Our crews inspect bridges, masts and plant from close by, often where there is no satellite signal.
They need a folding camera quadcopter that one person can carry, unfold and fly.

1. Volume: 2,000 a year.
2. Cost: at most 1,800 euros a unit ex works, tooling included over three years.
3. Flight: 35 minutes of hover on one charge. The battery is changed by hand, without tools.
4. Thrust: 8 N from each of the four rotors at full power, for gusts round structures. The unfolded frame must bear it.
5. Mass ready to fly: at most 1.65 kg.
6. It must fly through an opening 750 mm wide and 250 mm high.
7. Packed, with the battery off, it fits a case bay of 350 x 200 x 160 mm. Folding needs no tools and no more than 15 N from a finger.
8. It carries our two camera modules on a stabilised mount: thermal, 21 mm square and 12 mm deep with a 15 mm lens, 13 g; colour, 13 mm square and 6 mm deep with a 10 mm lens, 3 g. Both must look ahead, straight up and straight down.
9. It holds its place without satellites, and sees obstacles above and below.
10. It works in dry weather in air up to 40 °C, and may stand switched on between flights. The image computer gives off 7.5 W.
11. Data leave by a USB-C cable, with overmoulds up to 12.35 x 6.5 mm, and on a microSD card. Both are reached without opening the body.
12. It takes off from and lands on flat ground.

We cast and mould small instrument housings, and assemble by hand. We can't cast magnesium or lay up carbon laminate.

## Design

**What the brief loads and limits**

The mass aim is 1,325 g. With aluminium castings the pieces come to 1,468 g; with some 42 g for wiring, glue and the parts on the boards I estimate 1,510 g, still to be weighed. Hover then asks 1.51 x 9.81 / 4 = 3.7 N of each rotor. Full thrust of 8 N on a 179 mm arm gives 1.43 N m at the hinge.

**Decisions**

1. **Rotors of 279 mm.** Hover power falls as diameter grows. I reckon on 150 W at 1,325 g. Rotors of 229 mm would need 150 x 279 / 229 = 183 W, and a 93.5 Wh pack would last 31 minutes. Rotors of 305 mm would overlap in plan, since front and rear shafts stand 298 mm apart, and the lower ones would work in the upper ones' wash. At 279 mm a gap of 19 mm is left. Each motor drives its hub directly: hover takes about 0.07 N m at 1,325 g, against 0.08 continuous and 0.17 peak. The three moulded blades pivot, so that they fold along the arm.

2. **Front propellers below the arms, rear ones above.** Each pod then has a free face for a fisheye camera: two look up in front, two look down behind. With one on the body's back and one under its nose, three look each way. Propellers all on top would leave the upward view to the body alone.

3. **Arms that turn over as they fold.** On upright hinges the arms would stay level. Their axes are 11 mm apart in height and the tubes are 16 mm thick, so a folded front arm would hit the rear one. An oblique axis, halfway between the open and the folded arm, swings it back with a 9° rise. It passes the rear hinge 28 mm above that hinge's centre. The rear hinges are the front ones turned over, so root, pin, lever and pod are the same at all four corners, and there are only two housings. That saves tools, which the cost aim needs.

4. **Dogs and a cam lever.** Of the arm's moment, 1.23 N m turns about the hinge axis. A plain clamp at 330 N, with friction of 0.1 at 6 mm radius, holds 0.2 N m and slips. Six dogs with flanks at 35° to the axis hold 330 x 0.006 / tan 29° = 3.6 N m under the same force and friction. The lever's cam loads two disc springs and rests 15° past centre. Opened by 120°, it frees 1.65 mm: 0.5 for the springs and 1 for the dogs.

5. **Bought carbon tubes, 16 x 14 mm.** Bending at the root is 8 x 165 / 166 = 8 MPa, so stiffness, weight and wiring decide. An aluminium tube of this size weighs 18 g, the carbon one 10.5 g. Keys in notches at both ends set the rotor's axis while the glue cures. The motor and signal cables, 3 and 1.6 mm, run through the coupling pin's 5.5 mm bore, with slack for the half turn.

6. **A cast chassis that is also the heat sink.** A moulded body with a separate cooler would need another metal part to join the hinges. One A380 casting does both. The processor lies against its deck through a 1 mm pad, which costs 7.5 x 0.001 / (6 x 0.000529) = 2.4 K. A 25 mm fan blows on seven fins, and the air leaves through slots in the sides. Milling from solid would avoid the die, but costs machine time on each of 2,000 bodies a year. Magnesium would be lighter, but we can't cast it.

7. **A battery that is the landing foot.** Legs would add mass and stand in the cameras' view. The pack hangs on two rails under the body, slides off backward and is held by two pairs of magnets. A knock could overcome these and drop it on someone below, so a catch on its tail hooks behind a rib of the top cover. The claw's arc is centred on the catch's pivot, so a pull can't open it; a finger does, by a quarter turn. Ten times the pack's weight, 48 N, bends the claw with 48 x 6 / 5.8 = 50 MPa, about half of what the nylon bears when moist. Three cells of 3.8 V and 8.2 Ah give 93.5 Wh. They lie on foam, with 3.2 mm left above them at the tight end for swelling.

8. **Cameras ahead of the nose.** Slung under the body they couldn't look up. An open truss carries a cradle on three silicone balls of 1 N/mm. With about 0.1 kg afloat it bounces at √(3,000 / 0.1) / 6.28 = 28 Hz, well below the rotors' 67 Hz in hover. Roll, pitch and yaw motors have hollow shafts for the leads. Cast stops end roll at 120° and pitch at 124° each way, so the leads can't wind up.
   - Pitch: about 50 g lying 4 mm off its axis asks 0.002 N m; the motor gives 0.009 continuously.
   - Roll: about 80 g at 6 mm, since the pitch motor hangs on one side, asks 0.005; it gives 0.02.
   - Yaw, with the block rolled over: about 40 g at 6 mm asks 0.0024; it gives 0.0035.

9. **Two boards in the belly.** The power board carries the battery socket and four inverters. The main board above it carries computer, flight controller and gimbal drivers. Plugs for motors, arm harnesses and antennas are reached from above.

**How the pieces are made**

- Die-cast A380: chassis, hinge housings, arm roots, levers, pods, hubs, truss, lower frame, cradle, roll link and yoke. They carry load or motors. Draft and slides shape them; fits are reamed and threads tapped.
- Moulded PC-ABS: top cover, pod covers, fairings, antennas, camera block and gimbal covers. The battery's case and cap are of the V0 grade.
- Moulded PA6-GF30: blades, belly cover and the pack's catch, for stiffness.
- Moulded clear PC: light lenses.
- Turned and milled 6061: coupling pins. Stamped 5052: hub caps. Die-cut foam: cell pad.
- FR4 boards: main, power, battery and four light boards.
- Bought: tubes, motors, cameras, cells, processor, fan, receiver, radio, connectors, keypad, magnets, balance weight, isolators, springs, bushes, antenna dipoles, thermal pad, washers, inserts, grommet, cable tie and fasteners.

**Order of assembly and service**

1. Glue magnets and fairings to the chassis; screw on the housings with their bushes.
2. Build each arm aside, push it in, then fit springs and nut from the bay.
3. Thread the harnesses outward, solder the phases in the open pods, then close these.
4. Fit fan, body cameras and truss; hang the finished gimbal on its isolators.
5. Fit main board, power board and belly cover from below.
6. Plug in from above, and close the top cover.
7. Build the propellers on their motors. Weld the pack shut, slide it on and screw on its catch.

Four screws open either cover. Three free a propeller's blades.

**Verdict on each need**

- Volume and trade: trade met; no magnesium, and the laminate is bought. For 2,000 a year the hours of hand assembly are still to be worked out.
- Cost: not costed. Common corner parts, casting and moulding serve it. Parts, labour and a 6,000th of the tools must be summed against 1,800 euros before release.
- 35 minutes: missed on my estimate. At 1,325 g, 93.5 / 150 gives 37 minutes; at 1,510 g power rises to about 182 W, which gives 31. The three cells must hold 9.4 Ah at the same size and mass: 107.2 / 182 then gives 35, to the last of the charge and with nothing to spare, so a timed hover must confirm it. These cells cost more and must prove their current at full thrust; over 100 Wh, airlines must approve the pack.
- Battery change by hand: met; a finger turns the catch, and the pack slides off.
- 8 N a rotor: to be tested. The dogs hold more than twice what it asks; the cast root and housing are still to be worked out. It takes the motors' whole peak, 0.07 x 8 / 3.25 = 0.17 N m, so stronger ones are needed if thrust or heat fails the test.
- Mass: 1.51 kg estimated, against 1.65; to be weighed.
- Opening: met, 665 mm over the blade tips and 212 mm to the antennas, against 750 and 250.
- Case bay: met, about 310 x 171 x 142 mm with blades and antennas folded, against 350 x 200 x 160.
- Finger force: about 12 N estimated; to be tested.
- Camera view: met, 124° up and down against 90°; the bezel seats both modules.
- Holding place and seeing obstacles: views above and below provided; flight to be tested.
- Heat at 40 °C: not shown. The rise over fins and air is still to be worked out, then to be tested standing switched on, with the rotors still.
- Ports: met, with windows of 13 x 7.2, for an overmould of 12.35 x 6.5, and 14 x 4.4 mm.
- Flat ground: met, but the foot bears on only about 50 mm of width and ends 28 mm ahead of the rotors' centre, so slopes are risky. With 408 g of cells 18 mm up and the rest at about 75, the centre of mass lies 59 mm up, and it tips only past 23°, since 25 / 59 = tan 23°. But the front blades turn 48 mm up, and their tips touch the ground at 8° if it tilts over a front corner of the foot, since 48 / 346 = tan 8°. Tipping would drive turning blades into the ground near the crew: the manual bars slopes and keeps people clear, and landing in gusts is still to be tested. If it tilts by 8° there, it needs wider feet, which aren't in the model yet.

Other trade-offs: at 1,510 g hover torque reaches the motors' continuous rating, 0.07 x 1,510 / 1,325 = 0.08 N m against 0.08, so their heat must be tested in a full hover at 40 °C. The pack's catch must be tested with knocks before any flight. Left open, it leaves the pack to its magnets, so the manual has it checked before each take-off. That can be forgotten: a switch that bars take-off must be added, and the model has none. The vented body keeps out no rain.

The model below still has cells of 8.2 Ah. Until a maker's larger ones are found and proved, and the catch has its switch, it can't be released for sale.

design.py (build123d, millimetres) builds the pieces and their assembly, and ends with product, the parts list, where each made piece names the folder of its shop programs. Its other words: bodies: what moves as one, the first standing still; joins: how the copies of a body hold; joints: a tree, each at 0 in the pose drawn; after: joints that move first; holds_by: the pair that keeps a setting, or hand, or load; lifted: off the floor for this move; flexible: thin and springy; stops: copies that meet at the end of a range; cables: drawn only; order: each copy with the way it comes from, and how far; show: about six seconds of the product at work; comes_out: pulls right out; in_place: wound, tied or threaded where it sits; yearly: how many are made in a year; spec: the ratings, loads, sizes and flows of such a product; drives: what moves each axis; tools: tool points with their payload; balances: it walks, flies, swims or balances. Part 1 of 3:

FILE: design.py
"""X is forward, Y left, Z up; it stands on its battery."""

import functools
import math

from build123d import *


# ---------------------------------------------------------------- common
DRAFT = 1  # degrees
SHELL = 1.3  # wall of moulded covers
PITCHES = {1.6: 0.35, 2: 0.4, 2.5: 0.45, 3: 0.5}  # ISO coarse threads
CLEAR = {1.6: 1.8, 2: 2.3, 2.2: 2.5, 2.5: 2.8, 3: 3.3}  # clearance holes
TAPPING_PILOT, HEAD_WELL = 1.7, 4.5  # for ST2.2 screws; counterbore for M2 and ST2.2 heads
GLUE_GAP = 0.2  # on the diameter
SIDES = (1, -1)  # left, right

TAIL_X, NOSE_X, HALF_W, CORNER_R = -92, 80, 28, 4
BELLY_Z, SILL_Z, DECK_Z, WAIST_Z, RIM_Z, TOP_Z = 48, 56, 71, 84, 90, 93
WAIST_X, WAIST_RAMP = (-44, -10), 6
WALL, HINGE_WALL, HINGE_WALL_X, DECK_T = 1.9, 3.5, 47, 1.4
DUCT_X, DUCT_WALL = (-43, 36.5), 1.6  # cross walls of the cooling duct
COLUMNS, COLUMN_D = [(x, s * 22) for x in (-84, 42) for s in SIDES], 5.6  # carry both covers
THREAD_DEPTH = 6
VENT_X, VENT_PITCH, VENT_COUNT, VENT_W, VENT_Z = -37, 4.4, 6, 2.2, 76
FIN_X, FIN_Y, FIN_T, FIN_TOP = (-13, 33), (-20, -15, -5, 0, 5, 15, 20), 1.4, 79.5
FAN_AT, FAN_SIZE, FAN_T, FAN_HOLES, FAN_BORE, FAN_HUB = (20, 0, 80), 25, 10, 20, 22.6, 14
FAN_SCREWS = [(FAN_AT[0] + s * FAN_HOLES / 2, s * FAN_HOLES / 2) for s in SIDES]
EYE_X, EYE_UP_Z, EYE_EARS = 54, 88, 9  # the two fisheye cameras of the body
TRUSS_POSTS, TRUSS_POST_D = [(83.5, s * 20) for s in SIDES], 6.2
GIMBAL_PORT, GIMBAL_PORT_D = (NOSE_X, 8, 69), 5  # a slot from the sill, so that the gimbal comes off with its plug
GROMMET_BORE, GROMMET_PANEL, GROMMET_D, GROMMET_SEAT = 3, 1.5, 8, 1.75  # its seat is the wall's thickness there
TIE_BUNDLE, TIE_W, TIE_T, TIE_HEAD_L, TIE_HEAD_W, TIE_HEAD_H = GROMMET_BORE, 2.5, 1, 5, 4.7, 3.6  # relieves the gimbal's plug behind the grommet
USB_AT, USB_WINDOW = (12, HALF_W, 67.7), (13, 7.2)  # takes the largest USB Type-C overmould, 12.35 x 6.5
CARD_AT, CARD_WINDOW = (-9, HALF_W, 63.2), (14, 4.4)  # for a microSD card and a fingernail

# ---------------------------------------------------------------- boards
BOARD_T, BOARD_HALF = 1.6, 24.5
MAIN_X, MAIN_Z, MAIN_POSTS = (-46, 37), 64.4, [(x, s * 20.5) for x in (-35, 26) for s in SIDES]
RADIO_X, RADIO_HALF, RADIO_H = (-60, -38), 8.5, 2.6  # on the main board's tail, whose end stands clear of the deck
POWER_X, POWER_Z = (-89.5, 46), SILL_Z - BOARD_T
CHIP_AT, CHIP_SIZE, CHIP_H, PAD_T, PAD_FREE = (-4, 0), 23, 2.4, 1, 1.27  # the pad is squeezed by a fifth
PLUG_W, PLUG_H, SOCKET_X, PLUG_BLADES, BLADE_PITCH = 22, 8, (TAIL_X + 0.3, -81), 6, 3.2
PLUG_Z = SILL_Z + PLUG_H / 2
PLUG_NOSE, PLUG_PLAY, PLUG_LEAD, CONTACT = (19.6, 5.6, 7.5), 0.2, 0.6, (0.8, 3.6)  # the nose's width, height and length; a blade's thickness and height
PACK_VOLTS, MOTOR_AMPS, PEAK_AMPS = 11.4, 12, 50
PHASE_PLUG_X, PHASE_PLUG_Y, LINK_PLUG_X = (36, -42), 11, -58  # on the power board
SIGNAL_PLUG_Y, COAX_PLUG = 14.4, (-57.5, 5)  # on the main board and on the radio
EYE_PLUG_Y, FAN_PLUG_Y, GNSS_PLUG_Y = 10, -17, 15  # under the main board
CELL_LEADS, BALANCE_PLUG, KEYPAD_PLUG = [(s * 17.8, -13) for s in SIDES], (-12.5, 8.5), (0, 17.5)  # on the battery board
LIGHT_PLUG_X = -15
GNSS_AT, GNSS_SIZE, GNSS_H, GNSS_EARS = (-68, 0, 88), 18, 5, 12

# ---------------------------------------------------------------- covers
SPINE_X, SPINE_HALF, SPINE_Z = (-60, 68), 17.3, 96
PYLON_HALF, PYLON_Z = 17.8, 105.5
GRILLE_COUNT, GRILLE_PITCH = 6, 3.6
RAIL_X, RAIL_LEAD, RAIL_GATHER = (-78, 24), 7, 2  # the rails start as wedges, and the pack's lips are flared

# ---------------------------------------------------------------- battery
PACK_X, PACK_SEAM, PACK_STEP = (-106, 28), -101, TAIL_X - 0.3
PACK_HALF, PACK_SHOULDER, PACK_TOP, PACK_TAIL_Z, PACK_DRAFT = 28.3, 39.5, 47.8, 88, 0.5
TRACK_Y, LIP_Y, LIP_Z, FOOT_Z = (17, 19.4), 14.5, 44.5, 42.3  # the pack's rail track at its rear end
CHEEK_X = (-4, 3)  # where its sides rise to the body
CELL, CELL_X, CELL_PAD = (122, 50, 10), -96, (120, 46, 1.5)  # the stack lies on foam, and has a tenth of its height free to swell
MAGNET_D, MAGNET_T, MAGNET_Y, MAGNET_Z = 8, 3, 12, 78
BMS_X, BMS_T, BMS_HALF, BMS_Z, BMS_SCREWS = -99, 1.2, 22, (41, 82), [(s * 18, PLUG_Z) for s in SIDES]
GRIP_Z, KEYPAD_Z, KEYPAD = 41, 70, (30, 11)
KEYPAD_SLOT = (9.5, 3.6)  # passes the keypad's 7-pole JST SH plug
CATCH_X, CATCH_Z, CATCH_PLATE, CATCH_R, CATCH_GRIP = -96.6, 91, (2.4, 6), 4.4, 18  # pivot on the pack's tail; the plate's underside and top above it; hub and handle
CATCH_RIB, CATCH_CLAW, CATCH_WEB = (6.8, 8.8, 0, 60), (9.1, 12.2, 30, 112), (3, 10.5, 55, 40)  # sectors about the pivot: inner and outer radius, middle, angle

# ---------------------------------------------------------------- arm hinges
HINGE = Vector(54, 41, 79)  # front left; the rear ones are the front ones turned over about the level of ARM_LEVEL
ARM_LEVEL, ARM_SWEEP, ARM_LENGTH = 73.5, 32, 179
FOLD_RISE = 9  # a folded front arm rises by this over the rear hinge, a rear one dips under the front hinge
ARM_WAY = Vector(math.sin(math.radians(ARM_SWEEP)), math.cos(math.radians(ARM_SWEEP)), 0)
HINGE_AXIS = (ARM_WAY + Vector(-math.cos(math.radians(FOLD_RISE)), 0, math.sin(math.radians(FOLD_RISE)))).normalized()
ARM_RAKE = 90 - ARM_WAY.get_angle(HINGE_AXIS)  # of the arm against the hinge's face
FAIRING_AT, FAIRING = (-75, 67.5), (13, 8.5, 21)  # behind each rear hinge: x and z; length, depth, height
# Along the hinge axis, from the arm's centre line
SEAT_Z, NECK_R = -8, 7.2
DOGS, DOG_W, DOG_H, DOG_ANGLE, DOG_GAP = 6, 3, 1, 35, 0.3  # width at the housing's face, depth in it, flank against the axis, room over and under them
HOUSING_R, BARREL_D, BARREL_END, FLANGE_T = 10.4, 15.2, -23.5, 2  # the bush's flange passes the barrel's pilot hole
EARS, EAR_R = [(71, 85.5), (70, 65.5), (51.6, 66.1)], 3.2  # x and z on the chassis
ROOT_R, ROOT_Z = 9, (-5, 8)
STOP_R, STOP_ANGLE, STOP_GAP, STOP_PAST = 7.5, 60, 0.3, 1  # the arm's lug meets the housing's block a degree past each seat
PIN_D, PIN_PLAY, PIN_BORE = 8, 0.04, 5.5
KEY_Z, KEY_SCREW, KEY_DOG = 5, (3, 5), (2, 1)  # a dog-point screw makes the pin turn with the arm, which spares the harness
KEYWAY_W, KEYWAY_Z, KEYWAY_FLOOR = 2.2, (KEY_Z - 0.3, KEY_Z + 1.9), 2.9  # width, the centres of its ends, and its floor from the axis
BUSH_BORE, BUSH_OD, BUSH_L, BUSH_FLANGE, BUSH_WALL, BUSH_CH = 8, 10, 9.5, 15, 1, 0.6
DISC, DISC_FREE, DISC_FITTED = (16, 8.2, 0.6), 1.05, 0.8  # 330 N with the lever shut
NUT_AF, NUT_T, NUT_PITCH = 13, 4, 1  # ISO 8675 M8 x 1; with the lever shut, it is set half a turn past touching
DISCS_Z = BARREL_END - BUSH_WALL - DISC_FITTED  # where the two discs meet
NUT_Z = DISCS_Z - DISC_FITTED - NUT_T
PIN_END, PIN_THREAD = NUT_Z - 1, NUT_T + 2.5
SHIM = (8.2, 15, 1)  # acetal: the cam slides on it, and a finger works the lever with about 12 N
CAM_R, CAM_THROW, CAM_PAST, CAM_PIN, CAM_PIN_L, CAM_PIN_GRIP = 4.2, 1.35, 15, 3, 14, 0.02
CAM_Z = ROOT_Z[1] + SHIM[2] + CAM_R + CAM_THROW * math.cos(math.radians(CAM_PAST))
PIN_TOP, PIN_CROWN = round(CAM_Z + 3.4, 1), 1.2
LEVER_L, LEVER_W, LEVER_T, LEVER_DROP, LEVER_FORK, LEVER_OPEN = 43, 15, 4, 1.3, 8.3, 120
HOOD_R = (4.9, 6.2)  # the lever's hood over the pin's head; its edge meets the pin when the lever is open
ARM_LIFT = CAM_THROW * (math.cos(math.radians(CAM_PAST)) - math.cos(math.radians(LEVER_OPEN - CAM_PAST)))  # the open lever frees the springs' 0.5 and the dogs' depth
TUBE_D, TUBE_BORE, TUBE_START, SPIGOT_L = 16, 14, 14, 17
TUBE_KEY, TUBE_KEY_PLAY, SOCKET_LAND = 3, 0.04, 2  # keys of root and pod stand in notches of the tube, and three lands centre it in the pod

# ---------------------------------------------------------------- pods; x along the arm from the motor's axis, z toward the propeller
COLLAR_X, COLLAR_D, TUBE_END = (-34, -19), 19.4, -20
POD_TOP, POD_WALL, LENS_X = 9, 1.5, 13
POD_ROWS = [(-27, 9, 8.8, 8.8, 7.6, 7.6), (-18, 13.8, 9, 9.9, 5, 6), (-12, 16.4, 9, 10, 2.6, 4), (LENS_X, 16.4, 9, 10, 2.6, 4)]  # x, half width, above, below, their corners
LENS_ROWS = [POD_ROWS[-1], (17.5, 14.8, 8.4, 8.8, 4, 5), (22, 11, 6.6, 6.2, 4.4, 4.4), (24.5, 6.5, 4.4, 3.6, 3, 3)]
POD_SCREWS, LEAD_HOLE, SEAT_T = [(-10.5, s * 11.8) for s in SIDES], (-11.5, 0), 2.6
LIGHT_Z, LIGHT_T = -1, 1
FISHEYE_D, FISHEYE_L, FISHEYE_PLATE = 10, 10.5, 1.5
MOTOR_D, MOTOR_H, MOTOR_BASE, MOTOR_FOOT, MOTOR_STATOR, MOTOR_SHAFT, MOTOR_PCD = 28, 18, 25.6, 3.5, 23, 4, 19

# ---------------------------------------------------------------- propellers
PROP_D, PROP_PITCH, PIVOT_R = 279, 112, 10.5
HUB_T, HUB_GAP, HUB_CAP_T, POST_D, PEG_R, PEG_D = 1.6, 4.2, 1.2, 5, 6.8, 3
BLADE_EYE_D, BLADE_PLAY, NECK = 10.4, 0.3, (9, 7, 3)  # neck: length, width, thickness
BLADE_WASHER = (5.3, 9, 0.5)  # a wave washer on each eye gives 7 N mm of friction, twice what the blade's weight asks
BLADE_EYE_T = HUB_GAP - BLADE_WASHER[2]
BLADE_ROWS = [(19, 13, 2.8), (31, 23, 2.5), (46, 28, 2.3), (68, 26.5, 2), (92, 21, 1.7), (114, 14.5, 1.4), (124, 10.5, 1.2), (PROP_D / 2 - PIVOT_R, 6, 1)]  # from the pivot, chord, thickness
BLADE_CAMBER, BLADE_ROOT_TWIST = 0.035, 18
BLADE_EDGE, BLADE_WALL, BLADE_BEVEL = 0.3, 0.85, 0.7  # the section thins to the least wall that the mould fills, and is then bevelled to its trailing edge
AEROFOIL = [(0.05, 0.59), (0.15, 0.89), (0.3, 1), (0.55, 0.82), (0.8, 0.44)]  # NACA four-digit: share of the chord from the nose, share of the thickness
BLADE_FOLD = math.degrees(math.atan2(PEG_R * math.sin(math.pi / 3), PEG_R / 2 - PIVOT_R) - math.asin((NECK[1] + PEG_D) / 2 / math.hypot(PEG_R * math.sin(math.pi / 3), PEG_R / 2 - PIVOT_R)))

# ---------------------------------------------------------------- antennas
ANTENNA_AT, ANTENNA_W, ANTENNA_T, ANTENNA_L, ANTENNA_Y = (-68, 100), 14, 5.4, 112, 21.1
DIPOLE, DIPOLE_Z, INSERT_L, WAVE_SPRING = (7, 76, 0.8), 52, 6, (4.3, 9, ANTENNA_Y - ANTENNA_T / 2 - PYLON_HALF)
COAX_R, COAX_SLOT = 4, 1.6  # the lead passes the pivot in a slot between the halves, which stays over the cover's hole all through the fold

# ---------------------------------------------------------------- nose truss and gimbal
GIMBAL = Vector(142, 0, 69)
PRONG_Y, STRUT_X, BAR_W, BAR_T, LOWER_T, LOWER_Z, UPPER_Z = 51, 131, 3.4, 2.8, 4.4, 65, 84.5  # the lower frame's top, the upper truss's underside
MOUNT_EYE_D, MOUNT_NECK, MOUNT_H, MOUNT_WALL = 11, 5, 9, 0.6
MOUNTS = [(150, PRONG_Y, LOWER_Z), (150, -PRONG_Y, LOWER_Z), (86.5, 0, UPPER_Z + BAR_T)]  # where the three isolators stand
CRADLE_X, CRADLE_T = 97, 2.4
# Gimbal motors: diameter, length, circle and size of the three screws at each end, bore, angle of the stator's and the rotor's first screw
ROLL_MOTOR, PITCH_MOTOR, YAW_MOTOR = (25, 13, 16, 2, 4, (90, 60)), (20, 8, 14, 1.6, 4, (0, -30)), (14, 7.5, 9, 1.6, 3, (30, 60))
STATOR, ROTOR = 0, 1
ROLL_X, LINK_T, LINK_BEND, PITCH_Y, LINK_COVER = CRADLE_X + ROLL_MOTOR[1] - GIMBAL.X, 2.2, 17, 36, 3.6  # from the gimbal's centre
YOKE_D, YOKE_T, YOKE_W, YOKE_Z = 25, 2, 8, 4.5
CAMERA_Y, CAMERA_R, CAMERA_SEAM, CAMERA_FRONT, CAMERA_EDGE = (-31, 21.5), 15, 12, 20, 5
THERMAL_Y, THERMAL, THERMAL_LENS = -18, (12, 21), 15  # body: depth, side
COLOUR_Y, COLOUR, COLOUR_LENS = 8, (6, 13), 10
LENS_SINK, LENS_L, MODULE_PLAY = 1.2, 3.5, 0.02  # each module stands on its lens seat, between four ribs
CAMERA_SCREWS, CAMERA_BOSS_X = [(-3, -10.2), (14.5, 10.2)], 7
ROLL_RANGE, PITCH_RANGE, YAW_RANGE = 120, 124, 12.5
# End stops beside the motors: inner and outer radius, the finger's angle and length, the block's length
ROLL_STOP, PITCH_STOP = (13, 15, 50, 9, 7), (10.5, 12.4, 40, 5.5, 5)
WEIGHT_AT, WEIGHT_D, WEIGHT_L = (-7, 14, -6.8), 8, 12  # balances the thermal camera about the yaw axis

X, Y, Z = Vector(1, 0, 0), Vector(0, 1, 0), Vector(0, 0, 1)
BASE = (Align.CENTER, Align.CENTER, Align.MIN)
CUT, KEEP = Mode.SUBTRACT, Mode.INTERSECT
SIDE = Plane((0, 0, 0), x_dir=X, z_dir=-Y)  # sketches in x and z


# ================================================================ sketches and features
def slope(depth, degrees=DRAFT):
    return depth * math.tan(math.radians(degrees))


def polar(radius, count, start=0):
    return [(radius * math.cos(a), radius * math.sin(a)) for a in (math.radians(start + 360 * k / count) for k in range(count))]


def both_sides(half):
    """A symmetric run of corners from those with a positive first figure."""
    return [*half, *[(-p[0], *p[1:]) for p in reversed(half) if p[0]]]


def about_x(half):
    """A symmetric run of corners from those on the left."""
    return [*half, *[(p[0], -p[1], *p[2:]) for p in reversed(half) if p[1]]]


def anticlockwise(corners):
    area = sum(a[0] * b[1] - a[1] * b[0] for a, b in zip(corners, [*corners[1:], corners[0]]))
    return [c[:2] for c in (corners if area > 0 else reversed(corners))]


def outline(corners, radius=0, on=Plane.XY):
    """A polygon with round corners; a corner's third figure is its own radius."""
    with BuildSketch() as sketch:
        Polygon(*anticlockwise(corners), align=None)
        for c in corners:
            if r := c[2] if len(c) > 2 else radius:
                fillet(sketch.vertices().sort_by_distance((*c[:2], 0))[0], r)
    return on * sketch.sketch


def panel(xs, ys, radius=0, on=Plane.XY):
    return outline([(xs[0], ys[0]), (xs[1], ys[0]), (xs[1], ys[1]), (xs[0], ys[1])], radius, on)


def sector(inner, outer, middle, angle, on=Plane.XY):
    with BuildSketch() as sketch:
        Circle(outer)
        Circle(inner, mode=CUT)
        Polygon((0, 0), *[polar(2 * outer, 1, middle + s * angle / 2)[0] for s in (-1, 0, 1)], align=None, mode=KEEP)
    return on * sketch.sketch


def belted(circles, on=Plane.XY):
    """The outline of a belt round circles (x, y, radius), taken anticlockwise."""
    runs = []
    for (x, y, r), (u, v, s) in zip(circles, [*circles[1:], circles[0]]):
        out = math.atan2(v - y, u - x) - math.acos((r - s) / math.hypot(u - x, v - y))
        runs.append([(x + r * math.cos(out), y + r * math.sin(out)), (u + s * math.cos(out), v + s * math.sin(out))])
    with BuildSketch() as sketch:
        with BuildLine():
            for (a, b), (c, _) in zip(runs, [*runs[1:], runs[0]]):
                Line(a, b)
                TangentArc(b, c, tangent=Vector(b) - Vector(a))
        make_face()
    return on * sketch.sketch


def level(z):
    return Plane.XY.offset(z)


def across(x):
    """Sketches in y and z."""
    return Plane.YZ.offset(x)


def posts(places, way, d, length, draft=0, mode=Mode.ADD):
    """Round bosses or holes that start at these places and narrow by the draft."""
    with Locations(*[Plane(Vector(p), z_dir=way) for p in places]):
        if draft:
            Cone(d / 2, d / 2 - slope(length, draft), length, align=BASE, mode=mode)
        else:
            Cylinder(d / 2, length, align=BASE, mode=mode)


def holes(places, way, d, depth, draft=0):
    posts(places, way, d, depth, draft, CUT)


def tapped(places, way, size, depth):
    """Blind threads, drilled three pitches deeper."""
    holes(places, way, size, depth)
    holes(places, way, size - PITCHES[size], depth + 3 * PITCHES[size])


def at_z(points, z):
    return [(x, y, z) for x, y in points]


def spread(sketch, below, above, mode=Mode.ADD, draft=DRAFT):
    """Extrudes a sketch on the parting line both ways, with draft."""
    extrude(sketch, amount=above, taper=draft, mode=mode)
    extrude(sketch, amount=-below, taper=draft, mode=mode)


def turned(corners):
    """A solid of revolution about z from (radius, z) corners."""
    with BuildPart() as solid:
        revolve(outline(corners, on=SIDE), axis=Axis.Z)
    return solid.part


# ================================================================ where the four arms lie
def hinge_frame(side):
    axis, arm = Vector(HINGE_AXIS.X, side * HINGE_AXIS.Y, HINGE_AXIS.Z), Vector(ARM_WAY.X, side * ARM_WAY.Y, 0)
    return Plane((HINGE.X, side * HINGE.Y, HINGE.Z), x_dir=arm - axis * arm.dot(axis), z_dir=axis).location


def pod_frame(side):
    arm = Vector(ARM_WAY.X, side * ARM_WAY.Y, 0)
    return Plane(Vector(HINGE.X, side * HINGE.Y, HINGE.Z) + arm * ARM_LENGTH, x_dir=arm, z_dir=-Z).location


def place(frame, *point):
    return (frame * Pos(*point)).position


def way(frame, *direction):
    return place(frame, *direction) - frame.position


TO_REAR = Pos(0, 0, 2 * ARM_LEVEL) * Rot(0, 180, 0)
# name, end, side, sense of rotation from above, angle of the first blade
ARMS = [("front left", Location(), 1, -1, 28), ("front right", Location(), -1, 1, -39), ("rear left", TO_REAR, 1, 1, 8), ("rear right", TO_REAR, -1, -1, -47)]
HINGES = [end * hinge_frame(side) for _, end, side, *_ in ARMS]
PODS = [end * pod_frame(side) for _, end, side, *_ in ARMS]
ALONG_ARM = Rot(0, -ARM_RAKE, 0)  # in a hinge's frame: x along the arm
EAR_SEATS = [end * Plane((x, side * HALF_W, z), z_dir=Y * side).location for _, end, side, *_ in ARMS for x, z in EARS]
WALL_Z = (HALF_W - HINGE.Y) / HINGE_AXIS.Y  # where the hinge axis meets the chassis


# ================================================================ body
def rim_line(low):
    """The chassis from the side, down to low."""
    return [(TAIL_X - 9, low), (NOSE_X + 9, low), (NOSE_X + 9, RIM_Z), (WAIST_X[1] + WAIST_RAMP, RIM_Z), (WAIST_X[1], WAIST_Z), (WAIST_X[0], WAIST_Z), (WAIST_X[0] - WAIST_RAMP, RIM_Z), (TAIL_X - 9, RIM_Z)]


def body_plan(z, inset=0, ends=None):
    ends = slope(abs(z - DECK_Z)) if ends is None else ends
    return panel((TAIL_X + ends + inset, NOSE_X - ends - inset), (inset - HALF_W, HALF_W - inset), CORNER_R - inset, level(z))


@functools.cache
def chassis_room():
    thin, thick = HALF_W - WALL, HALF_W - HINGE_WALL
    ends = WALL + 0.2
    plan = about_x([(NOSE_X - ends, thick), (HINGE_WALL_X, thick), (HINGE_WALL_X - 3, thin), (3 - HINGE_WALL_X, thin), (-HINGE_WALL_X, thick), (TAIL_X + ends, thick)])
    with BuildPart() as room:
        spread(outline(plan, 2, level(DECK_Z)), DECK_Z - SILL_Z + 1, RIM_Z - DECK_Z + 1, draft=-DRAFT)
    return room.part


def socket_notch(x):
    return outline(both_sides([(PLUG_W / 2 + 0.7, SILL_Z - 1, 0), (PLUG_W / 2 + 0.3, SILL_Z + PLUG_H + 0.4, 0.3)]), on=across(x))


@functools.cache
def chassis_casting():
    deck_top, inner = DECK_Z + DECK_T, HALF_W - 1
    down, up = DECK_Z - SILL_Z, RIM_Z - DECK_Z
    with BuildPart() as part:
        loft([body_plan(z) for z in (SILL_Z, DECK_Z, RIM_Z)], ruled=True)
        add(chassis_room(), mode=CUT)
        # deck: heat sink, and the stiff link between the arms
        deck = [(EYE_X + 1, EYE_EARS + 1), (DUCT_X[1] + 1.5, EYE_EARS + 1), (DUCT_X[1] + 1.5, inner), (DUCT_X[0] - 1.5, inner)]
        extrude(outline(about_x(deck), on=level(DECK_Z)), amount=DECK_T)
        for x in DUCT_X:
            extrude(panel((x - DUCT_WALL / 2 - 0.1, x + DUCT_WALL / 2 + 0.1), (-inner, inner), on=level(deck_top)), amount=RIM_Z - deck_top, taper=DRAFT)
        with BuildSketch(level(deck_top)):
            with Locations(*[(sum(FIN_X) / 2, y) for y in FIN_Y]):
                RectangleRounded(FIN_X[1] - FIN_X[0], FIN_T, 0.5)
        extrude(amount=FIN_TOP - deck_top, taper=DRAFT)
        fan_posts = [(FAN_AT[0] + x, y) for x, y in polar(FAN_HOLES / math.sqrt(2), 4, 45)]
        posts(at_z(fan_posts, deck_top), Z, 5.2, FAN_AT[2] - deck_top, DRAFT)
        posts(at_z(MAIN_POSTS, DECK_Z), -Z, 5, DECK_Z - MAIN_Z - BOARD_T, DRAFT)
        posts(at_z(MAIN_POSTS, deck_top), Z, 5, 2, DRAFT)
        pad = [[c + s * (CHIP_SIZE / 2 + 1) for s in (-1, 1)] for c in CHIP_AT]
        extrude(panel(*pad, 2, level(DECK_Z)), amount=MAIN_Z + BOARD_T + CHIP_H + PAD_T - DECK_Z, taper=10)
        # columns for the covers, the two body cameras and the nose truss
        for x, y in COLUMNS:
            s, r = math.copysign(1, y), COLUMN_D / 2
            spread(outline([(x - r, y - s * r, r - 0.1), (x + r, y - s * r, r - 0.1), (x + r, s * inner), (x - r, s * inner)], on=level(DECK_Z)), down, up)
        eyes = [(EYE_X, s * EYE_EARS, DECK_Z) for s in SIDES]
        posts(eyes, -Z, 5, down, DRAFT)
        posts(eyes, Z, 5, EYE_UP_Z - DECK_Z, DRAFT)
        for x, y in TRUSS_POSTS:
            r = TRUSS_POST_D / 2
            spread(outline([(NOSE_X - 1.2, y - r), (x + r, y - r, r - 0.1), (x + r, y + r, r - 0.1), (NOSE_X - 1.2, y + r)], on=level(DECK_Z)), DECK_Z - LOWER_Z, UPPER_Z - DECK_Z)
        extrude(outline(rim_line(SILL_Z - 1), on=SIDE), amount=HALF_W + 1, both=True, mode=KEEP)
        # seat and slot of the gimbal's grommet
        _, y, z = GIMBAL_PORT
        r = GIMBAL_PORT_D / 2
        spread(panel((NOSE_X - 4, NOSE_X - GROMMET_SEAT), (y - GROMMET_D / 2 - 1, y + GROMMET_D / 2 + 1), 0.5, level(DECK_Z)), down + 1, up + 1, CUT, -0.6)
        extrude(belted([(y, z, r), (y, SILL_Z, r + slope(z - SILL_Z))], across(NOSE_X + 0.2)), amount=-GROMMET_SEAT - 0.4, mode=CUT)
        # air outlets, USB port, card slot, way for the battery socket and the fan's lead
        with BuildSketch(*[SIDE.offset(s * (HALF_W - WALL / 2)) for s in SIDES]):
            with Locations(*[(VENT_X + k * VENT_PITCH, WAIST_Z) for k in range(VENT_COUNT)]):
                RectangleRounded(VENT_W, 2 * (WAIST_Z - VENT_Z), 1)
        extrude(amount=WALL / 2 + 0.5, both=True, mode=CUT)
        for at, size in ((USB_AT, USB_WINDOW), (CARD_AT, CARD_WINDOW)):
            with BuildSketch(Plane(at, x_dir=X, z_dir=-Y)):
                RectangleRounded(*size, 1.2)
            extrude(amount=WALL, mode=CUT)
        extrude(socket_notch(TAIL_X - 1), amount=WALL + 1.5, mode=CUT)
        extrude(outline([(-17.3, RIM_Z + 1), (-17, RIM_Z - 4, 1), (-14, RIM_Z - 4, 1), (-13.7, RIM_Z + 1)], on=across(DUCT_X[1])), amount=1.2, both=True, mode=CUT)
    return part.part


# Tapped from above and from below: places, face, size
CHASSIS_TOP_THREADS = [(COLUMNS, RIM_Z, 2), ([(EYE_X, s * EYE_EARS) for s in SIDES], EYE_UP_Z, 2), (TRUSS_POSTS, UPPER_Z, 2.5), (FAN_SCREWS, FAN_AT[2], 2.5)]
CHASSIS_SILL_THREADS = [(COLUMNS, SILL_Z, 2), ([(EYE_X, s * EYE_EARS) for s in SIDES], SILL_Z, 2), (TRUSS_POSTS, LOWER_Z, 2.5), (MAIN_POSTS, MAIN_Z + BOARD_T, 2)]
BLIND_DEPTH = {FAN_AT[2]: 5, MAIN_Z + BOARD_T: 4.5}  # threads that end short of the deck's far face


def make_chassis():
    with BuildPart() as part:
        add(chassis_casting())
        for threads, down in ((CHASSIS_TOP_THREADS, -Z), (CHASSIS_SILL_THREADS, Z)):
            for points, z, size in threads:
                tapped(at_z(points, z), down, size, BLIND_DEPTH.get(z, THREAD_DEPTH))
        for frame in HINGES:  # pilots of the hinge housings
            holes([place(frame, 0, 0, WALL_Z + 5)], way(frame, 0, 0, -1), BARREL_D + 0.1, 14)
        for seat in EAR_SEATS:
            holes([seat.position], way(seat, 0, 0, -1), 2.5, HINGE_WALL + 0.5)
        holes([(TAIL_X, s * MAGNET_Y, MAGNET_Z) for s in SIDES], X, MAGNET_D + GLUE_GAP, 3)
    return part.part


# x, height of the rim, half width of the top, top
COVER_ROWS = [(TAIL_X, RIM_Z, 26.4, 91.2), (TAIL_X + 3, RIM_Z, 25.4, TOP_Z), (WAIST_X[0] - WAIST_RAMP, RIM_Z, 25.4, TOP_Z), (WAIST_X[0], WAIST_Z, 20.5, TOP_Z),
              (WAIST_X[1], WAIST_Z, 20.5, TOP_Z), (WAIST_X[1] + WAIST_RAMP, RIM_Z, 25.4, TOP_Z), (NOSE_X - 4, RIM_Z, 25.4, TOP_Z), (NOSE_X, RIM_Z, 26.4, 91.2)]
PYLON_ROWS = [(-85, TOP_Z - 2, 0), (-76, PYLON_Z, 5), (-60, PYLON_Z, 5), (-46, TOP_Z - 2, 0)]


@functools.cache
def cover_body(inset=0):
    """The top cover's skin; with an inset, the room under it."""
    sections = []
    for k, (x, rim, half, top) in enumerate(COVER_ROWS):
        x += inset * {0: 1.2, 1: 0.4, len(COVER_ROWS) - 2: -0.4, len(COVER_ROWS) - 1: -1.2}.get(k, 0)
        side = HALF_W - 1.1 * inset
        half -= inset * (0.45 if top == TOP_Z else 0.7)
        top -= inset if top == TOP_Z else 0.5 * inset
        sections.append(outline(both_sides([(side, rim - inset), (side - 0.05, rim + 0.8 - 0.4 * inset), (half, top)]), on=across(x)))
    with BuildPart() as body:
        loft(sections, ruled=True)
        extrude(body_plan(WAIST_Z - 3, 1.1 * inset - 0.02, slope(RIM_Z - DECK_Z)), amount=20, mode=KEEP)
        spine = (SPINE_X[0], SPINE_X[1] - 1.2 * inset), (1.2 * inset - SPINE_HALF, SPINE_HALF - 1.2 * inset)
        foot = [(spine[0][0], spine[0][1] + 1.5), (spine[1][0] - 1, spine[1][1] + 1)]
        crest = [(spine[0][0], spine[0][1] - 3), (spine[1][0] + 1.8, spine[1][1] - 1.8)]
        loft([panel(*foot, 7 - inset, level(TOP_Z - 1.7 - 0.1 * inset)), panel(*crest, 5 - inset, level(SPINE_Z - inset))], ruled=True)
        shift = (1.2, 0.5, -0.5, -1.4)
        pylon = [(x + s * inset, z - inset * (z == PYLON_Z or 0.3), r and r - inset) for (x, z, r), s in zip(PYLON_ROWS, shift)]
        with BuildPart(mode=Mode.PRIVATE) as hump:
            extrude(outline(pylon, on=SIDE), amount=PYLON_HALF + 1, both=True)
            flanks = [(PYLON_HALF - inset - slope(rise, 0.6), ANTENNA_AT[1] + rise) for rise in (-10, 10)]
            extrude(outline(both_sides(flanks), on=across(0)), amount=NOSE_X - TAIL_X, both=True, mode=KEEP)
        add(hump.part)
    return body.part


GRILLE = [(FAN_AT[0] + (k - (GRILLE_COUNT - 1) / 2) * GRILLE_PITCH) for k in range(GRILLE_COUNT)]
GNSS_SCREWS = [(GNSS_AT[0] + s * GNSS_EARS, 0) for s in SIDES]
COAX_HOLES = [(ANTENNA_AT[0] + COAX_R, s * ANTENNA_Y) for s in SIDES]
COVER_SEAT_Z = RIM_Z + 1.3


def make_top_cover():
    pivot_x, pivot_z = ANTENNA_AT
    with BuildPart() as inside:
        posts(at_z(COLUMNS, RIM_Z), Z, HEAD_WELL + 2, 3, -DRAFT)
        posts(at_z(GNSS_SCREWS, GNSS_AT[2]), Z, 4.2, PYLON_Z - GNSS_AT[2], -0.5)
        for s in SIDES:  # seats of the antennas' inserts
            y = sorted((s * (PYLON_HALF - INSERT_L), s * (PYLON_HALF - 0.8)))
            extrude(panel((pivot_x - 3.2, pivot_x + 3.2), y, on=level(pivot_z - 3.4)), amount=PYLON_Z - pivot_z + 3.4, taper=-0.5)
        for x, z in zip(DUCT_X, (WAIST_Z, RIM_Z)):  # close the duct above its cross walls
            extrude(panel((x - 0.55, x + 0.55), (2.5 - HALF_W, HALF_W - 2.5), on=level(z + 0.2)), amount=SPINE_Z - z, taper=-0.5)
        posts([(FAN_AT[0], 0, FAN_AT[2] + FAN_T + 0.3)], Z, FAN_BORE + 0.7, 6, -DRAFT)
        holes([(FAN_AT[0], 0, FAN_AT[2] + FAN_T + 0.3)], Z, FAN_BORE - 1.2, 6, DRAFT)
        add(cover_body(SHELL / 2), mode=KEEP)
    with BuildPart() as part:
        add(cover_body())
        add(cover_body(SHELL), mode=CUT)
        add(inside.part)
        for s in SIDES:  # fins that guard the upward lens, and rests for the folded blades
            fin = outline([(EYE_X - 9, SPINE_Z - 0.5), (EYE_X + 9, SPINE_Z - 0.5), (EYE_X + 3, SPINE_Z + 6, 2), (EYE_X - 3, SPINE_Z + 6, 2)], on=SIDE.offset(s * 11))
            with BuildPart(mode=Mode.PRIVATE) as guard:
                extrude(fin, amount=1, both=True)
                extrude(panel((EYE_X - 10, EYE_X + 10), (-s * 11 - 0.7, -s * 11 + 0.7), on=level(SPINE_Z - 1)), amount=8, taper=DRAFT, mode=KEEP)
            add(guard.part)
            extrude(panel((-3, 3), sorted((s * 25, s * 27.4)), 1, level(RIM_Z + 1.2)), amount=3.4, taper=5)
        posts([(EYE_X, 0, SPINE_Z - 0.5)], Z, FISHEYE_D + 6, 1.5, 35)
        extrude(Pos(CATCH_X, 0, 0) * sector(*CATCH_RIB, level(TOP_Z - 1.2)), amount=5, taper=DRAFT)  # the pack's catch hooks on here
        holes([(EYE_X, 0, TOP_Z)], Z, FISHEYE_D + 0.5, 5)
        for x in GRILLE:
            half = math.sqrt((FAN_BORE / 2 - 0.9) ** 2 - (abs(x - FAN_AT[0]) + 0.6) ** 2)
            extrude(panel((x - 1, x + 1), (-half, half), 0.9, level(SPINE_Z - SHELL - 0.2)), amount=2, mode=CUT)
        holes(at_z(COLUMNS, RIM_Z), Z, CLEAR[2], 2)
        holes(at_z(COLUMNS, COVER_SEAT_Z), Z, HEAD_WELL, 3, -DRAFT)
        holes(at_z(GNSS_SCREWS, GNSS_AT[2]), Z, TAPPING_PILOT, 7)
        holes(at_z(COAX_HOLES, RIM_Z), Z, 2.6, 4)
        for s in SIDES:
            holes([(pivot_x, s * (PYLON_HALF - INSERT_L - 0.2), pivot_z)], Y * s, 4, INSERT_L + 1)
    return part.part


# x, height at which the side turns in, half width and height of the underside's edge
BELLY_ROWS = [(TAIL_X, 54, 25.5, 52), (TAIL_X + 3, 52.5, 25.4, 48.5), (-4, 52.5, 25.4, 48.5), (3, 50, 26.6, 48.5), (16, 50, 26.6, 48.5), (28, 54.5, 25.6, 48.5), (NOSE_X - 5, 54.5, 25.6, 48.5), (NOSE_X, 54.8, 25.5, 52.5)]
KEEL_HALF = 12  # the flat between the rails
BELLY_SEAT_Z = POWER_Z - 1.3


@functools.cache
def belly_body(inset=0):
    sections = []
    for k, (x, knee, half, low) in enumerate(BELLY_ROWS):
        x += inset * {0: 1.3, 1: 0.5, len(BELLY_ROWS) - 2: -0.5, len(BELLY_ROWS) - 1: -1.3}.get(k, 0)
        side = HALF_W - 1.05 * inset
        corners = [(KEEL_HALF, low - 0.5 + inset), (half - 0.6 * inset, low + inset), (side - 0.15, knee + 0.4 * inset), (side, SILL_Z + inset)]
        sections.append(outline(both_sides(corners), on=across(x)))
    with BuildPart() as body:
        loft(sections, ruled=True)
        loft([body_plan(z, 1.05 * inset - 0.02, slope(DECK_Z - z)) for z in (BELLY_Z - 2, SILL_Z + 2)], ruled=True, mode=KEEP)
    return body.part


def pack_taper(x):
    """How much the battery case has drawn in at x."""
    return slope(x - PACK_SEAM, PACK_DRAFT)


def rail_section(x, side, lead=0):
    """In flight the pack's lip hangs on the shelf; on the ground the body stands on it with the ledge. At the rail's tip, lead draws all these faces back."""
    t, play = pack_taper(x), 0.25
    stem, toe = LIP_Y + t - play - 0.3 * lead, TRACK_Y[0] + t - play - lead
    foot, shelf, ledge = FOOT_Z + 0.2 * lead, LIP_Z + t - 0.03 - 0.5 * lead, PACK_TOP - t + play + 0.3 * lead
    corners = [(KEEL_HALF + 0.5, BELLY_Z + 0.8), (KEEL_HALF + 0.7, foot), (toe, foot), (toe, shelf), (stem, shelf), (stem, ledge), (toe, ledge), (toe, BELLY_Z + 0.8)]
    return outline([(side * y, z) for y, z in corners], on=across(x))


def make_belly_cover():
    with BuildPart() as part:
        add(belly_body())
        add(belly_body(SHELL), mode=CUT)
        with BuildPart(mode=Mode.PRIVATE) as bosses:
            posts(at_z(COLUMNS, POWER_Z), -Z, HEAD_WELL + 2.2, POWER_Z - BELLY_Z, -DRAFT)
            add(belly_body(SHELL / 2), mode=KEEP)
        add(bosses.part)
        for s in SIDES:
            loft([rail_section(RAIL_X[0], s, RAIL_GATHER), rail_section(RAIL_X[0] + RAIL_LEAD, s), rail_section(RAIL_X[1], s)], ruled=True)
        _, y, z = GIMBAL_PORT  # a tongue shuts the slot under the grommet
        r = GIMBAL_PORT_D / 2
        extrude(panel((NOSE_X - 1.6, NOSE_X - 0.35), (y - r + 0.1, y + r - 0.1), on=level(SILL_Z)), amount=z - r - SILL_Z, taper=0.55)
        posts([(EYE_X, 0, BELLY_Z + 0.5)], -Z, FISHEYE_D + 7, 2, 35)
        holes([(EYE_X, 0, BELLY_Z - 2)], Z, FISHEYE_D + 0.5, 5)
        holes(at_z(COLUMNS, POWER_Z), -Z, CLEAR[2], 2)
        holes(at_z(COLUMNS, BELLY_SEAT_Z), -Z, HEAD_WELL, 6, -DRAFT)
    return part.part


def drilled_board(corners, screws, d, thickness, radius=2):
    with BuildPart() as part:
        extrude(outline(corners, radius), amount=thickness)
        holes(at_z(screws, 0), Z, d, thickness)
    return part.part


BOARD_HOLE = 2.2
MAIN_OUTLINE = about_x([(MAIN_X[1], BOARD_HALF), (MAIN_X[0], BOARD_HALF), (MAIN_X[0], RADIO_HALF + 1), (RADIO_X[0] - 1, RADIO_HALF + 1)])
POWER_OUTLINE = about_x([(POWER_X[1], BOARD_HALF + 0.8), (POWER_X[0], BOARD_HALF + 0.8)])
BMS_OUTLINE = both_sides([(BMS_HALF, BMS_Z[0] - PLUG_Z), (BMS_HALF, BMS_Z[1] - PLUG_Z)])
BMS_HOLES = [(y, z - PLUG_Z) for y, z in BMS_SCREWS]
LIGHT_OUTLINE = about_x([(21, 7), (15, 12), (-7, 12), (-7, 7), (LIGHT_PLUG_X, 7)])
LIGHT_HOLES = [(0, s * EYE_EARS) for s in SIDES]


def make_main_board():
    return drilled_board(MAIN_OUTLINE, MAIN_POSTS, BOARD_HOLE, BOARD_T)


def make_power_board():
    return drilled_board(POWER_OUTLINE, COLUMNS, BOARD_HOLE, BOARD_T)


def make_battery_board():
    return drilled_board(BMS_OUTLINE, BMS_HOLES, 2.4, BMS_T)


def make_light_board():
    return drilled_board(LIGHT_OUTLINE, LIGHT_HOLES, BOARD_HOLE, LIGHT_T, 1)


# ================================================================ battery
def pack_section(x, inset=0, top=PACK_TAIL_Z, top_r=7, foot_r=2.5):
    y, low, high = PACK_HALF - inset, inset, top - inset
    return outline(both_sides([(y, low, max(foot_r - inset, 0.8)), (y, high, max(top_r - inset, 0.8))]), on=across(x))


@functools.cache
def pack_room():
    with BuildPart() as room:
        extrude(pack_section(PACK_SEAM, SHELL, PACK_SHOULDER, 2.5), amount=PACK_X[1] - PACK_SEAM - SHELL, taper=PACK_DRAFT)
        extrude(pack_section(PACK_SEAM, SHELL), amount=PACK_STEP - PACK_SEAM - SHELL, taper=PACK_DRAFT)
    return room.part


def track_section(x, flare=0):
    t = pack_taper(x)
    lip = LIP_Y + t + flare
    return outline(both_sides([(TRACK_Y[0] + t, PACK_SHOULDER - t), (TRACK_Y[0] + t, LIP_Z + t), (lip, LIP_Z + t), (lip, PACK_TOP + 1)]), on=across(x))


def pack_recess(side):
    """The hollow along the pack's shoulder, behind its cheeks."""
    sections = []
    for y, draw in ((TRACK_Y[1], 0.5), (PACK_HALF + 1, 0)):
        corners = [(PACK_STEP + draw, PACK_SHOULDER + draw), (CHEEK_X[0] - draw, PACK_SHOULDER + draw), (CHEEK_X[1] + 1 - draw, PACK_TOP + 1.4), (PACK_STEP + draw, PACK_TOP + 1.4)]
        sections.append(outline(corners, on=SIDE.offset(-side * y)))
    with BuildPart() as recess:
        loft(sections, ruled=True)
    return recess.part


def make_battery_case():
    front, face = PACK_X[1], PACK_STEP - SHELL
    magnets = [(PACK_STEP, s * MAGNET_Y, MAGNET_Z) for s in SIDES]
    with BuildPart() as part:
        extrude(pack_section(PACK_SEAM), amount=front - PACK_SEAM, taper=PACK_DRAFT)
        above = [(PACK_STEP, PACK_TOP - pack_taper(PACK_STEP)), (front, PACK_TOP - pack_taper(front)), (front, PACK_TAIL_Z), (PACK_STEP, PACK_TAIL_Z)]
        extrude(outline(above, on=SIDE), amount=PACK_HALF, both=True, mode=CUT)
        loft([track_section(PACK_STEP), track_section(RAIL_X[1]), track_section(front, RAIL_GATHER)], ruled=True, mode=CUT)
        for s in SIDES:
            add(pack_recess(s), mode=CUT)
            cheek = sorted((s * TRACK_Y[1], s * (PACK_HALF - pack_taper(front) - SHELL)))
            with BuildPart(mode=Mode.PRIVATE) as hollow:
                extrude(panel(cheek, (PACK_SHOULDER - pack_taper(front), PACK_TOP + 3), 0.8, across(front)), amount=CHEEK_X[0] + 2 - front, taper=PACK_DRAFT)
                ramp = [(CHEEK_X[0] - 0.6, PACK_SHOULDER - 2), (front, PACK_SHOULDER - 2), (front, PACK_TOP + 4), (CHEEK_X[1] + 5, PACK_TOP + 4)]
                extrude(outline(ramp, on=SIDE), amount=PACK_HALF, both=True, mode=KEEP)
            add(hollow.part, mode=CUT)
        add(pack_room(), mode=CUT)
        posts([(face, y, z) for _, y, z in magnets], -X, MAGNET_D + 2.4, MAGNET_T + 1 - SHELL, DRAFT)
        holes(magnets, -X, MAGNET_D + GLUE_GAP, MAGNET_T)
        posts([(face, y, z) for y, z in BMS_SCREWS], -X, 4.6, face - BMS_X, DRAFT)
        holes([(BMS_X, y, z) for y, z in BMS_SCREWS], X, TAPPING_PILOT, 5.8)
        # seat of the catch and its insert
        extrude(panel((-4.5, 4.5), (PACK_TAIL_Z - 0.6, CATCH_Z), on=across(PACK_SEAM)), amount=PACK_STEP - PACK_SEAM, taper=PACK_DRAFT)
        extrude(panel((-3.6, 3.6), (CATCH_Z - INSERT_L - 0.2, PACK_TAIL_Z - 0.8), on=across(face)), amount=BMS_X - 0.5 - face, taper=DRAFT)
        holes([(CATCH_X, 0, CATCH_Z - INSERT_L - 0.3)], Z, 4, INSERT_L + 1)
        with BuildSketch(Plane((PACK_STEP, 0, PLUG_Z), x_dir=Y, z_dir=-X)):
            RectangleRounded(PLUG_W + 0.3, PLUG_H + 0.3, 0.6)
        extrude(amount=SHELL, mode=CUT)
    return part.part


def make_battery_cap():
    back, wall = PACK_X[0], 1.6
    with BuildPart() as part:
        loft([pack_section(PACK_SEAM), pack_section(PACK_SEAM - 1.5, 0.1), pack_section(back, 3.2, top_r=8.5, foot_r=5)], ruled=True)
        extrude(pack_section(PACK_SEAM, SHELL + 0.1), amount=1.2)  # tongue for the ultrasonic weld
        loft([pack_section(PACK_SEAM + 1.3, SHELL + 1), pack_section(PACK_SEAM - 1.5, SHELL + 1.1), pack_section(back + wall, 4, top_r=8.5, foot_r=5)], ruled=True, mode=CUT)
        with BuildSketch(Plane((back, 0, GRIP_Z), x_dir=Y, z_dir=X)):
            SlotOverall(25, 2.6)
        extrude(amount=0.7, mode=CUT)
        with BuildSketch(Plane((back, 0, KEYPAD_Z), x_dir=Y, z_dir=X)):
            RectangleRounded(KEYPAD[0] + 0.6, KEYPAD[1] + 0.6, 2.3)
        extrude(amount=0.7, mode=CUT)
        with BuildSketch(Plane((back, 0, KEYPAD_Z), x_dir=Y, z_dir=X)):
            RectangleRounded(*KEYPAD_SLOT, 0.6)
        extrude(amount=wall + 1, mode=CUT)
    return part.part


def make_pack_catch():
    """About its pivot, which is also the centre of the claw's arc, so that a pull can't turn it."""
    low, high = CATCH_PLATE
    with BuildPart() as part:
        extrude(belted([(0, 0, CATCH_R), (0, CATCH_GRIP, 3)], level(low)), amount=high - low, taper=DRAFT)
        for arc in (CATCH_CLAW, CATCH_WEB):
            extrude(sector(*arc, level(low)), amount=high - low, taper=DRAFT)
        posts([(0, 0, low)], -Z, 2 * CATCH_R - 0.2, low - WAVE_SPRING[2], DRAFT)
        holes([(0, 0, high)], -Z, 4.4, high, 0.6)
    return part.part


def make_cell_pad():
    length, width, thickness = CELL_PAD
    with BuildPart() as part:
        extrude(panel((0, length), (-width / 2, width / 2), 3), amount=thickness)
    return part.part


# ================================================================ hinge
TO_HINGE = hinge_frame(1).inverse()


def dogs(radius, depth):
    """A star of ridges, down to this depth under the housing's face: the root's dogs, and the housing's grooves."""
    flanks = [(DOG_W / 2 + slope(z, DOG_ANGLE), SEAT_Z + z) for z in (-depth, DOG_GAP)]
    with BuildPart() as star:
        for k in range(DOGS // 2):
            extrude(outline(both_sides(flanks), on=across(0).rotated((0, 0, 360 * k / DOGS))), amount=radius + 1, both=True)
        posts([(0, 0, SEAT_Z + DOG_GAP)], -Z, 2 * radius, depth + DOG_GAP, mode=KEEP)
    return star.part


def housing_casting():
    """The left one, in its hinge's frame."""
    centre = HINGE + HINGE_AXIS * WALL_Z
    flange = belted([(*EARS[0], EAR_R), (centre.X - 0.5, centre.Z + 0.5, HOUSING_R + 0.6), (*EARS[2], EAR_R), (*EARS[1], EAR_R)], SIDE.offset(-HALF_W))
    with BuildPart() as part:
        posts([(0, 0, SEAT_Z)], -Z, 2 * HOUSING_R, SEAT_Z - BARREL_END, -1.5)
        extrude(TO_HINGE * flange, amount=FLANGE_T / HINGE_AXIS.Y, dir=Z)
        holes([(0, 0, SEAT_Z)], Z, 2 * HOUSING_R + 4, 5)
        extrude(TO_HINGE * panel((0, 2 * NOSE_X), (0, 2 * RIM_Z), on=SIDE.offset(-HALF_W)), amount=HALF_W, mode=CUT)
        posts([(0, 0, SEAT_Z - 2)], -Z, BARREL_D + 0.06, SEAT_Z - 2 - BARREL_END, 0.6)
        add(dogs(NECK_R + 0.2, DOG_H + DOG_GAP), mode=CUT)
        extrude(sector(STOP_R, HOUSING_R, 270, 180 - STOP_ANGLE - 2 * STOP_PAST, level(SEAT_Z)), amount=ROOT_Z[0] - SEAT_Z - STOP_GAP)  # its ends are the stops for open and folded
        holes([(0, 0, SEAT_Z)], -Z, BUSH_OD - 0.6, SEAT_Z - BARREL_END, 1.2)
    return part.part


BUSH_CHAMFER = BUSH_OD + 2 * BUSH_WALL
HOUSING_HOLES = [TO_HINGE * seat * Pos(0, 0, FLANGE_T) for seat in EAR_SEATS[:len(EARS)]]


def make_left_housing():
    with BuildPart() as part:
        add(housing_casting())
        holes([(0, 0, BARREL_END)], Z, BUSH_OD, SEAT_Z - BARREL_END)
        holes([(0, 0, BARREL_END)], Z, BUSH_CHAMFER, BUSH_WALL, 45)
        for hole in HOUSING_HOLES:
            holes([hole.position], way(hole, 0, 0, -1), CLEAR[2.5], FLANGE_T)
    return part.part


def make_right_housing():
    with BuildPart() as part:
        add(mirror(make_left_housing(), Plane.XZ, mode=Mode.PRIVATE))
    return part.part


def fairing_body(inset=0):
    length, depth, high = FAIRING
    ramp = [(-length, 0), (1 - length, 1.2), (-3.4, depth)]
    sections = [panel((x + inset * (1.4, 1.4, 0.4)[k], -slope(y) - inset), (inset + slope(y, 6) - high / 2, high / 2 - slope(y, 6) - inset), 1.5 - inset, SIDE.offset(inset * (k == 2) - y)) for k, (x, y) in enumerate(ramp)]
    with BuildPart() as body:
        loft(sections, ruled=True)
    return body.part


def make_fairing():
    """A hollow ramp that sheds twigs and wires from a rear hinge."""
    with BuildPart() as part:
        add(fairing_body())
        add(fairing_body(1.1), mode=CUT)
    return part.part


ARM_IN_HINGE = way(ALONG_ARM, 1, 0, 0)
DOG_TIP = SEAT_Z - DOG_H

ROOT_BORE, ROOT_LEAD = PIN_D + 0.1, 6
LEAD_DROP = 0.8  # the harness's way lies off the arm's centre line by half the arm's lift, clear of the cam washer's seat


def harness_channel():
    """Open along the spigot's underside, where the tube covers it."""
    reach, roof = 40, (ROOT_LEAD / 2 - LEAD_DROP) / ARM_IN_HINGE.X
    with BuildPart() as channel:
        extrude(outline([(0, 1.7), (reach, 1.7 - slope(reach, 1.5)), (reach, roof + slope(reach, ARM_RAKE)), (0, roof)], on=SIDE), amount=TUBE_D, both=True)
        extrude(outline(about_x([(reach, 3.4 + slope(reach, 1.5)), (0, 3.4)])), amount=reach, mode=KEEP)
    return channel.part


def root_casting():
    low, high = ROOT_Z
    face = SEAT_Z + DOG_GAP
    with BuildPart() as part:
        add(turned([(0, face), (NECK_R, face), (NECK_R, low), (ROOT_R, low), (ROOT_R - 0.5, high - 1), (ROOT_R - 1.2, high), (0, high)]))
        add(dogs(NECK_R - 0.1, DOG_H))
        extrude(sector(NECK_R - 1, HOUSING_R, 180, STOP_ANGLE, level(low)), amount=SEAT_Z + STOP_GAP - low)  # stop lug
        posts([ARM_IN_HINGE * 2], ARM_IN_HINGE, TUBE_D, TUBE_START - 2)
        posts([ARM_IN_HINGE * TUBE_START], ARM_IN_HINGE, TUBE_BORE - GLUE_GAP, SPIGOT_L - 0.8)
        posts([ARM_IN_HINGE * (TUBE_START + SPIGOT_L - 0.8)], ARM_IN_HINGE, TUBE_BORE - GLUE_GAP, 0.8, 30)
        with BuildPart(mode=Mode.PRIVATE) as key:
            posts([(0, 0, 0)], ARM_IN_HINGE, TUBE_D - GLUE_GAP, TUBE_START + TUBE_KEY - 0.3)
            extrude(ALONG_ARM * panel((TUBE_START - 1, 2 * TUBE_START), (-TUBE_KEY / 2, TUBE_KEY / 2), on=level(TUBE_BORE / 2 - 1)), amount=3, mode=KEEP)
        add(key.part)
        holes([(0, 0, high)], Z, SHIM[1] + 0.3, 8, -1.5)
        holes([(0, 0, high)], -Z, ROOT_BORE - 0.6, high - DOG_TIP, 1)
        add(harness_channel(), mode=CUT)
    return part.part


def make_arm_root():
    with BuildPart() as part:
        add(root_casting())
        holes([(0, 0, DOG_TIP)], Z, ROOT_BORE, ROOT_Z[1] - DOG_TIP)
        holes([place(ALONG_ARM, 0, 0, -LEAD_DROP)], ARM_IN_HINGE, ROOT_LEAD - 0.2, TUBE_START + SPIGOT_L)
        holes([(0, 0, KEY_Z)], -X, KEY_SCREW[0], ROOT_R)
    return part.part


PIN_R, PIN_CHAMFER, PIN_BORE_END = (PIN_D - PIN_PLAY) / 2, 0.5, 2.5  # the bore ends short of the keyway


def make_coupling_pin():
    r, c = PIN_R, PIN_CHAMFER
    with BuildPart() as part:
        add(turned([(0, PIN_END), (r - c, PIN_END), (r, PIN_END + c), (r, PIN_TOP - PIN_CROWN), (r - PIN_CROWN, PIN_TOP), (0, PIN_TOP)]))
        holes([(0, 0, PIN_END)], Z, PIN_BORE, PIN_BORE_END - PIN_END)  # the harness runs through the pin into the arm
        holes([(0, 0, 0)], ARM_IN_HINGE, PIN_BORE - 0.1, 8)
        holes([(0, -PIN_D, CAM_Z)], Y, CAM_PIN - CAM_PIN_GRIP, 2 * PIN_D)
        with BuildSketch(Plane((-KEYWAY_FLOOR, 0, sum(KEYWAY_Z) / 2), x_dir=Z, z_dir=-X)):
            SlotCenterToCenter(KEYWAY_Z[1] - KEYWAY_Z[0], KEYWAY_W)
        extrude(amount=r, mode=CUT)
    return part.part


LEVER_FRAME = Pos(0, 0, CAM_Z) * ALONG_ARM * Pos(0, 0, -LEVER_DROP)
LEVER_CURL = [(LEVER_L - 9, 0), (LEVER_L, 4.5)]  # the finger tip's middle line
HOOD_ANGLE = 180 + math.degrees(math.acos(PIN_R / HOOD_R[0])) - ARM_RAKE - LEVER_OPEN


def lever_fork():
    """The room for the pin's head: open below and behind, and under the hood."""
    r, (x, z), low = HOOD_R[0], polar(HOOD_R[0], 1, HOOD_ANGLE)[0], -5
    with BuildPart() as fork:
        with BuildSketch(SIDE):
            with Locations((0, LEVER_DROP)):
                Circle(r)
            Polygon((-8, low), (r + slope(LEVER_DROP - low), low), (r, LEVER_DROP), (x, LEVER_DROP + z), (x - 0.1, LEVER_DROP + r), (-8, LEVER_DROP + r), align=None)
        extrude(amount=LEVER_W, both=True)
        flanks = [(LEVER_FORK / 2 + slope(LEVER_DROP + r - low, 0.6), low), (LEVER_FORK / 2, LEVER_DROP + r)]
        extrude(outline(both_sides(flanks), on=across(0)), amount=10, both=True, mode=KEEP)
    return fork.part


def lever_casting():
    """About its handle's middle line, x along the arm; the pivot lies LEVER_DROP above the origin. The cam is CAM_PAST degrees past its high point when shut."""
    cam_x, cam_z = polar(CAM_THROW, 1, 270 - ARM_RAKE - CAM_PAST)[0]
    (x0, _), (x1, z1) = LEVER_CURL
    t, half = LEVER_T / 2, LEVER_W / 2
    tube = TUBE_D / 2 + LEVER_DROP - CAM_Z * math.cos(math.radians(ARM_RAKE))
    with BuildPart() as part:
        posts([(cam_x, -half, LEVER_DROP + cam_z)], Y, 2 * CAM_R, LEVER_W)
        extrude(Pos(0, 0, LEVER_DROP) * sector(1, HOOD_R[1], HOOD_ANGLE / 2, HOOD_ANGLE, SIDE), amount=half, both=True)
        extrude(outline([(0, -t - 0.3), (12, -t), (x0 + 0.5, 0.5 - t, 10), (x1, z1 - 0.9, 0.6), (x1 - 1, z1 + 0.7, 0.6), (x0 - 0.5, t - 0.5, 8), (12, t), (0, LEVER_DROP + 3)], on=SIDE), amount=half, both=True)
        with BuildPart(mode=Mode.PRIVATE) as plan:
            spread(outline(about_x([(x1 + 1, half - 3, 3), (x0 - 2, half - 0.05, 10), (-8, half - 0.05, 0)])), 8, 8)
        add(plan.part, mode=KEEP)
        extrude(panel((x0 - 4.5, x0 - 2.5), (-4, 4), 0.8, level(0.8 - t)), amount=tube + t - 0.8, taper=2)  # rests on the tube when shut
        add(lever_fork(), mode=CUT)
        for x in (14, 23.3):
            spread(panel((x - 3.5, x + 3.5), (-3.6, 3.6), 1.5), 4, 4, CUT, -3)
    return part.part


def make_lever():
    with BuildPart() as part:
        add(lever_casting())
        holes([(0, -LEVER_W, LEVER_DROP)], Y, CAM_PIN + 0.1, 2 * LEVER_W)
    return part.part


# ================================================================ pod
def pod_section(row, inset=0):
    x, half, above, below, top_r, low_r = row
    half, lean = half - inset, 0.7
    corners = [(half - lean, inset - below, max(low_r - inset, 0.6)), (half, 0, 0), (half - lean, above - inset, max(top_r - inset, 0.6))]
    return outline(both_sides(corners), on=across(x))
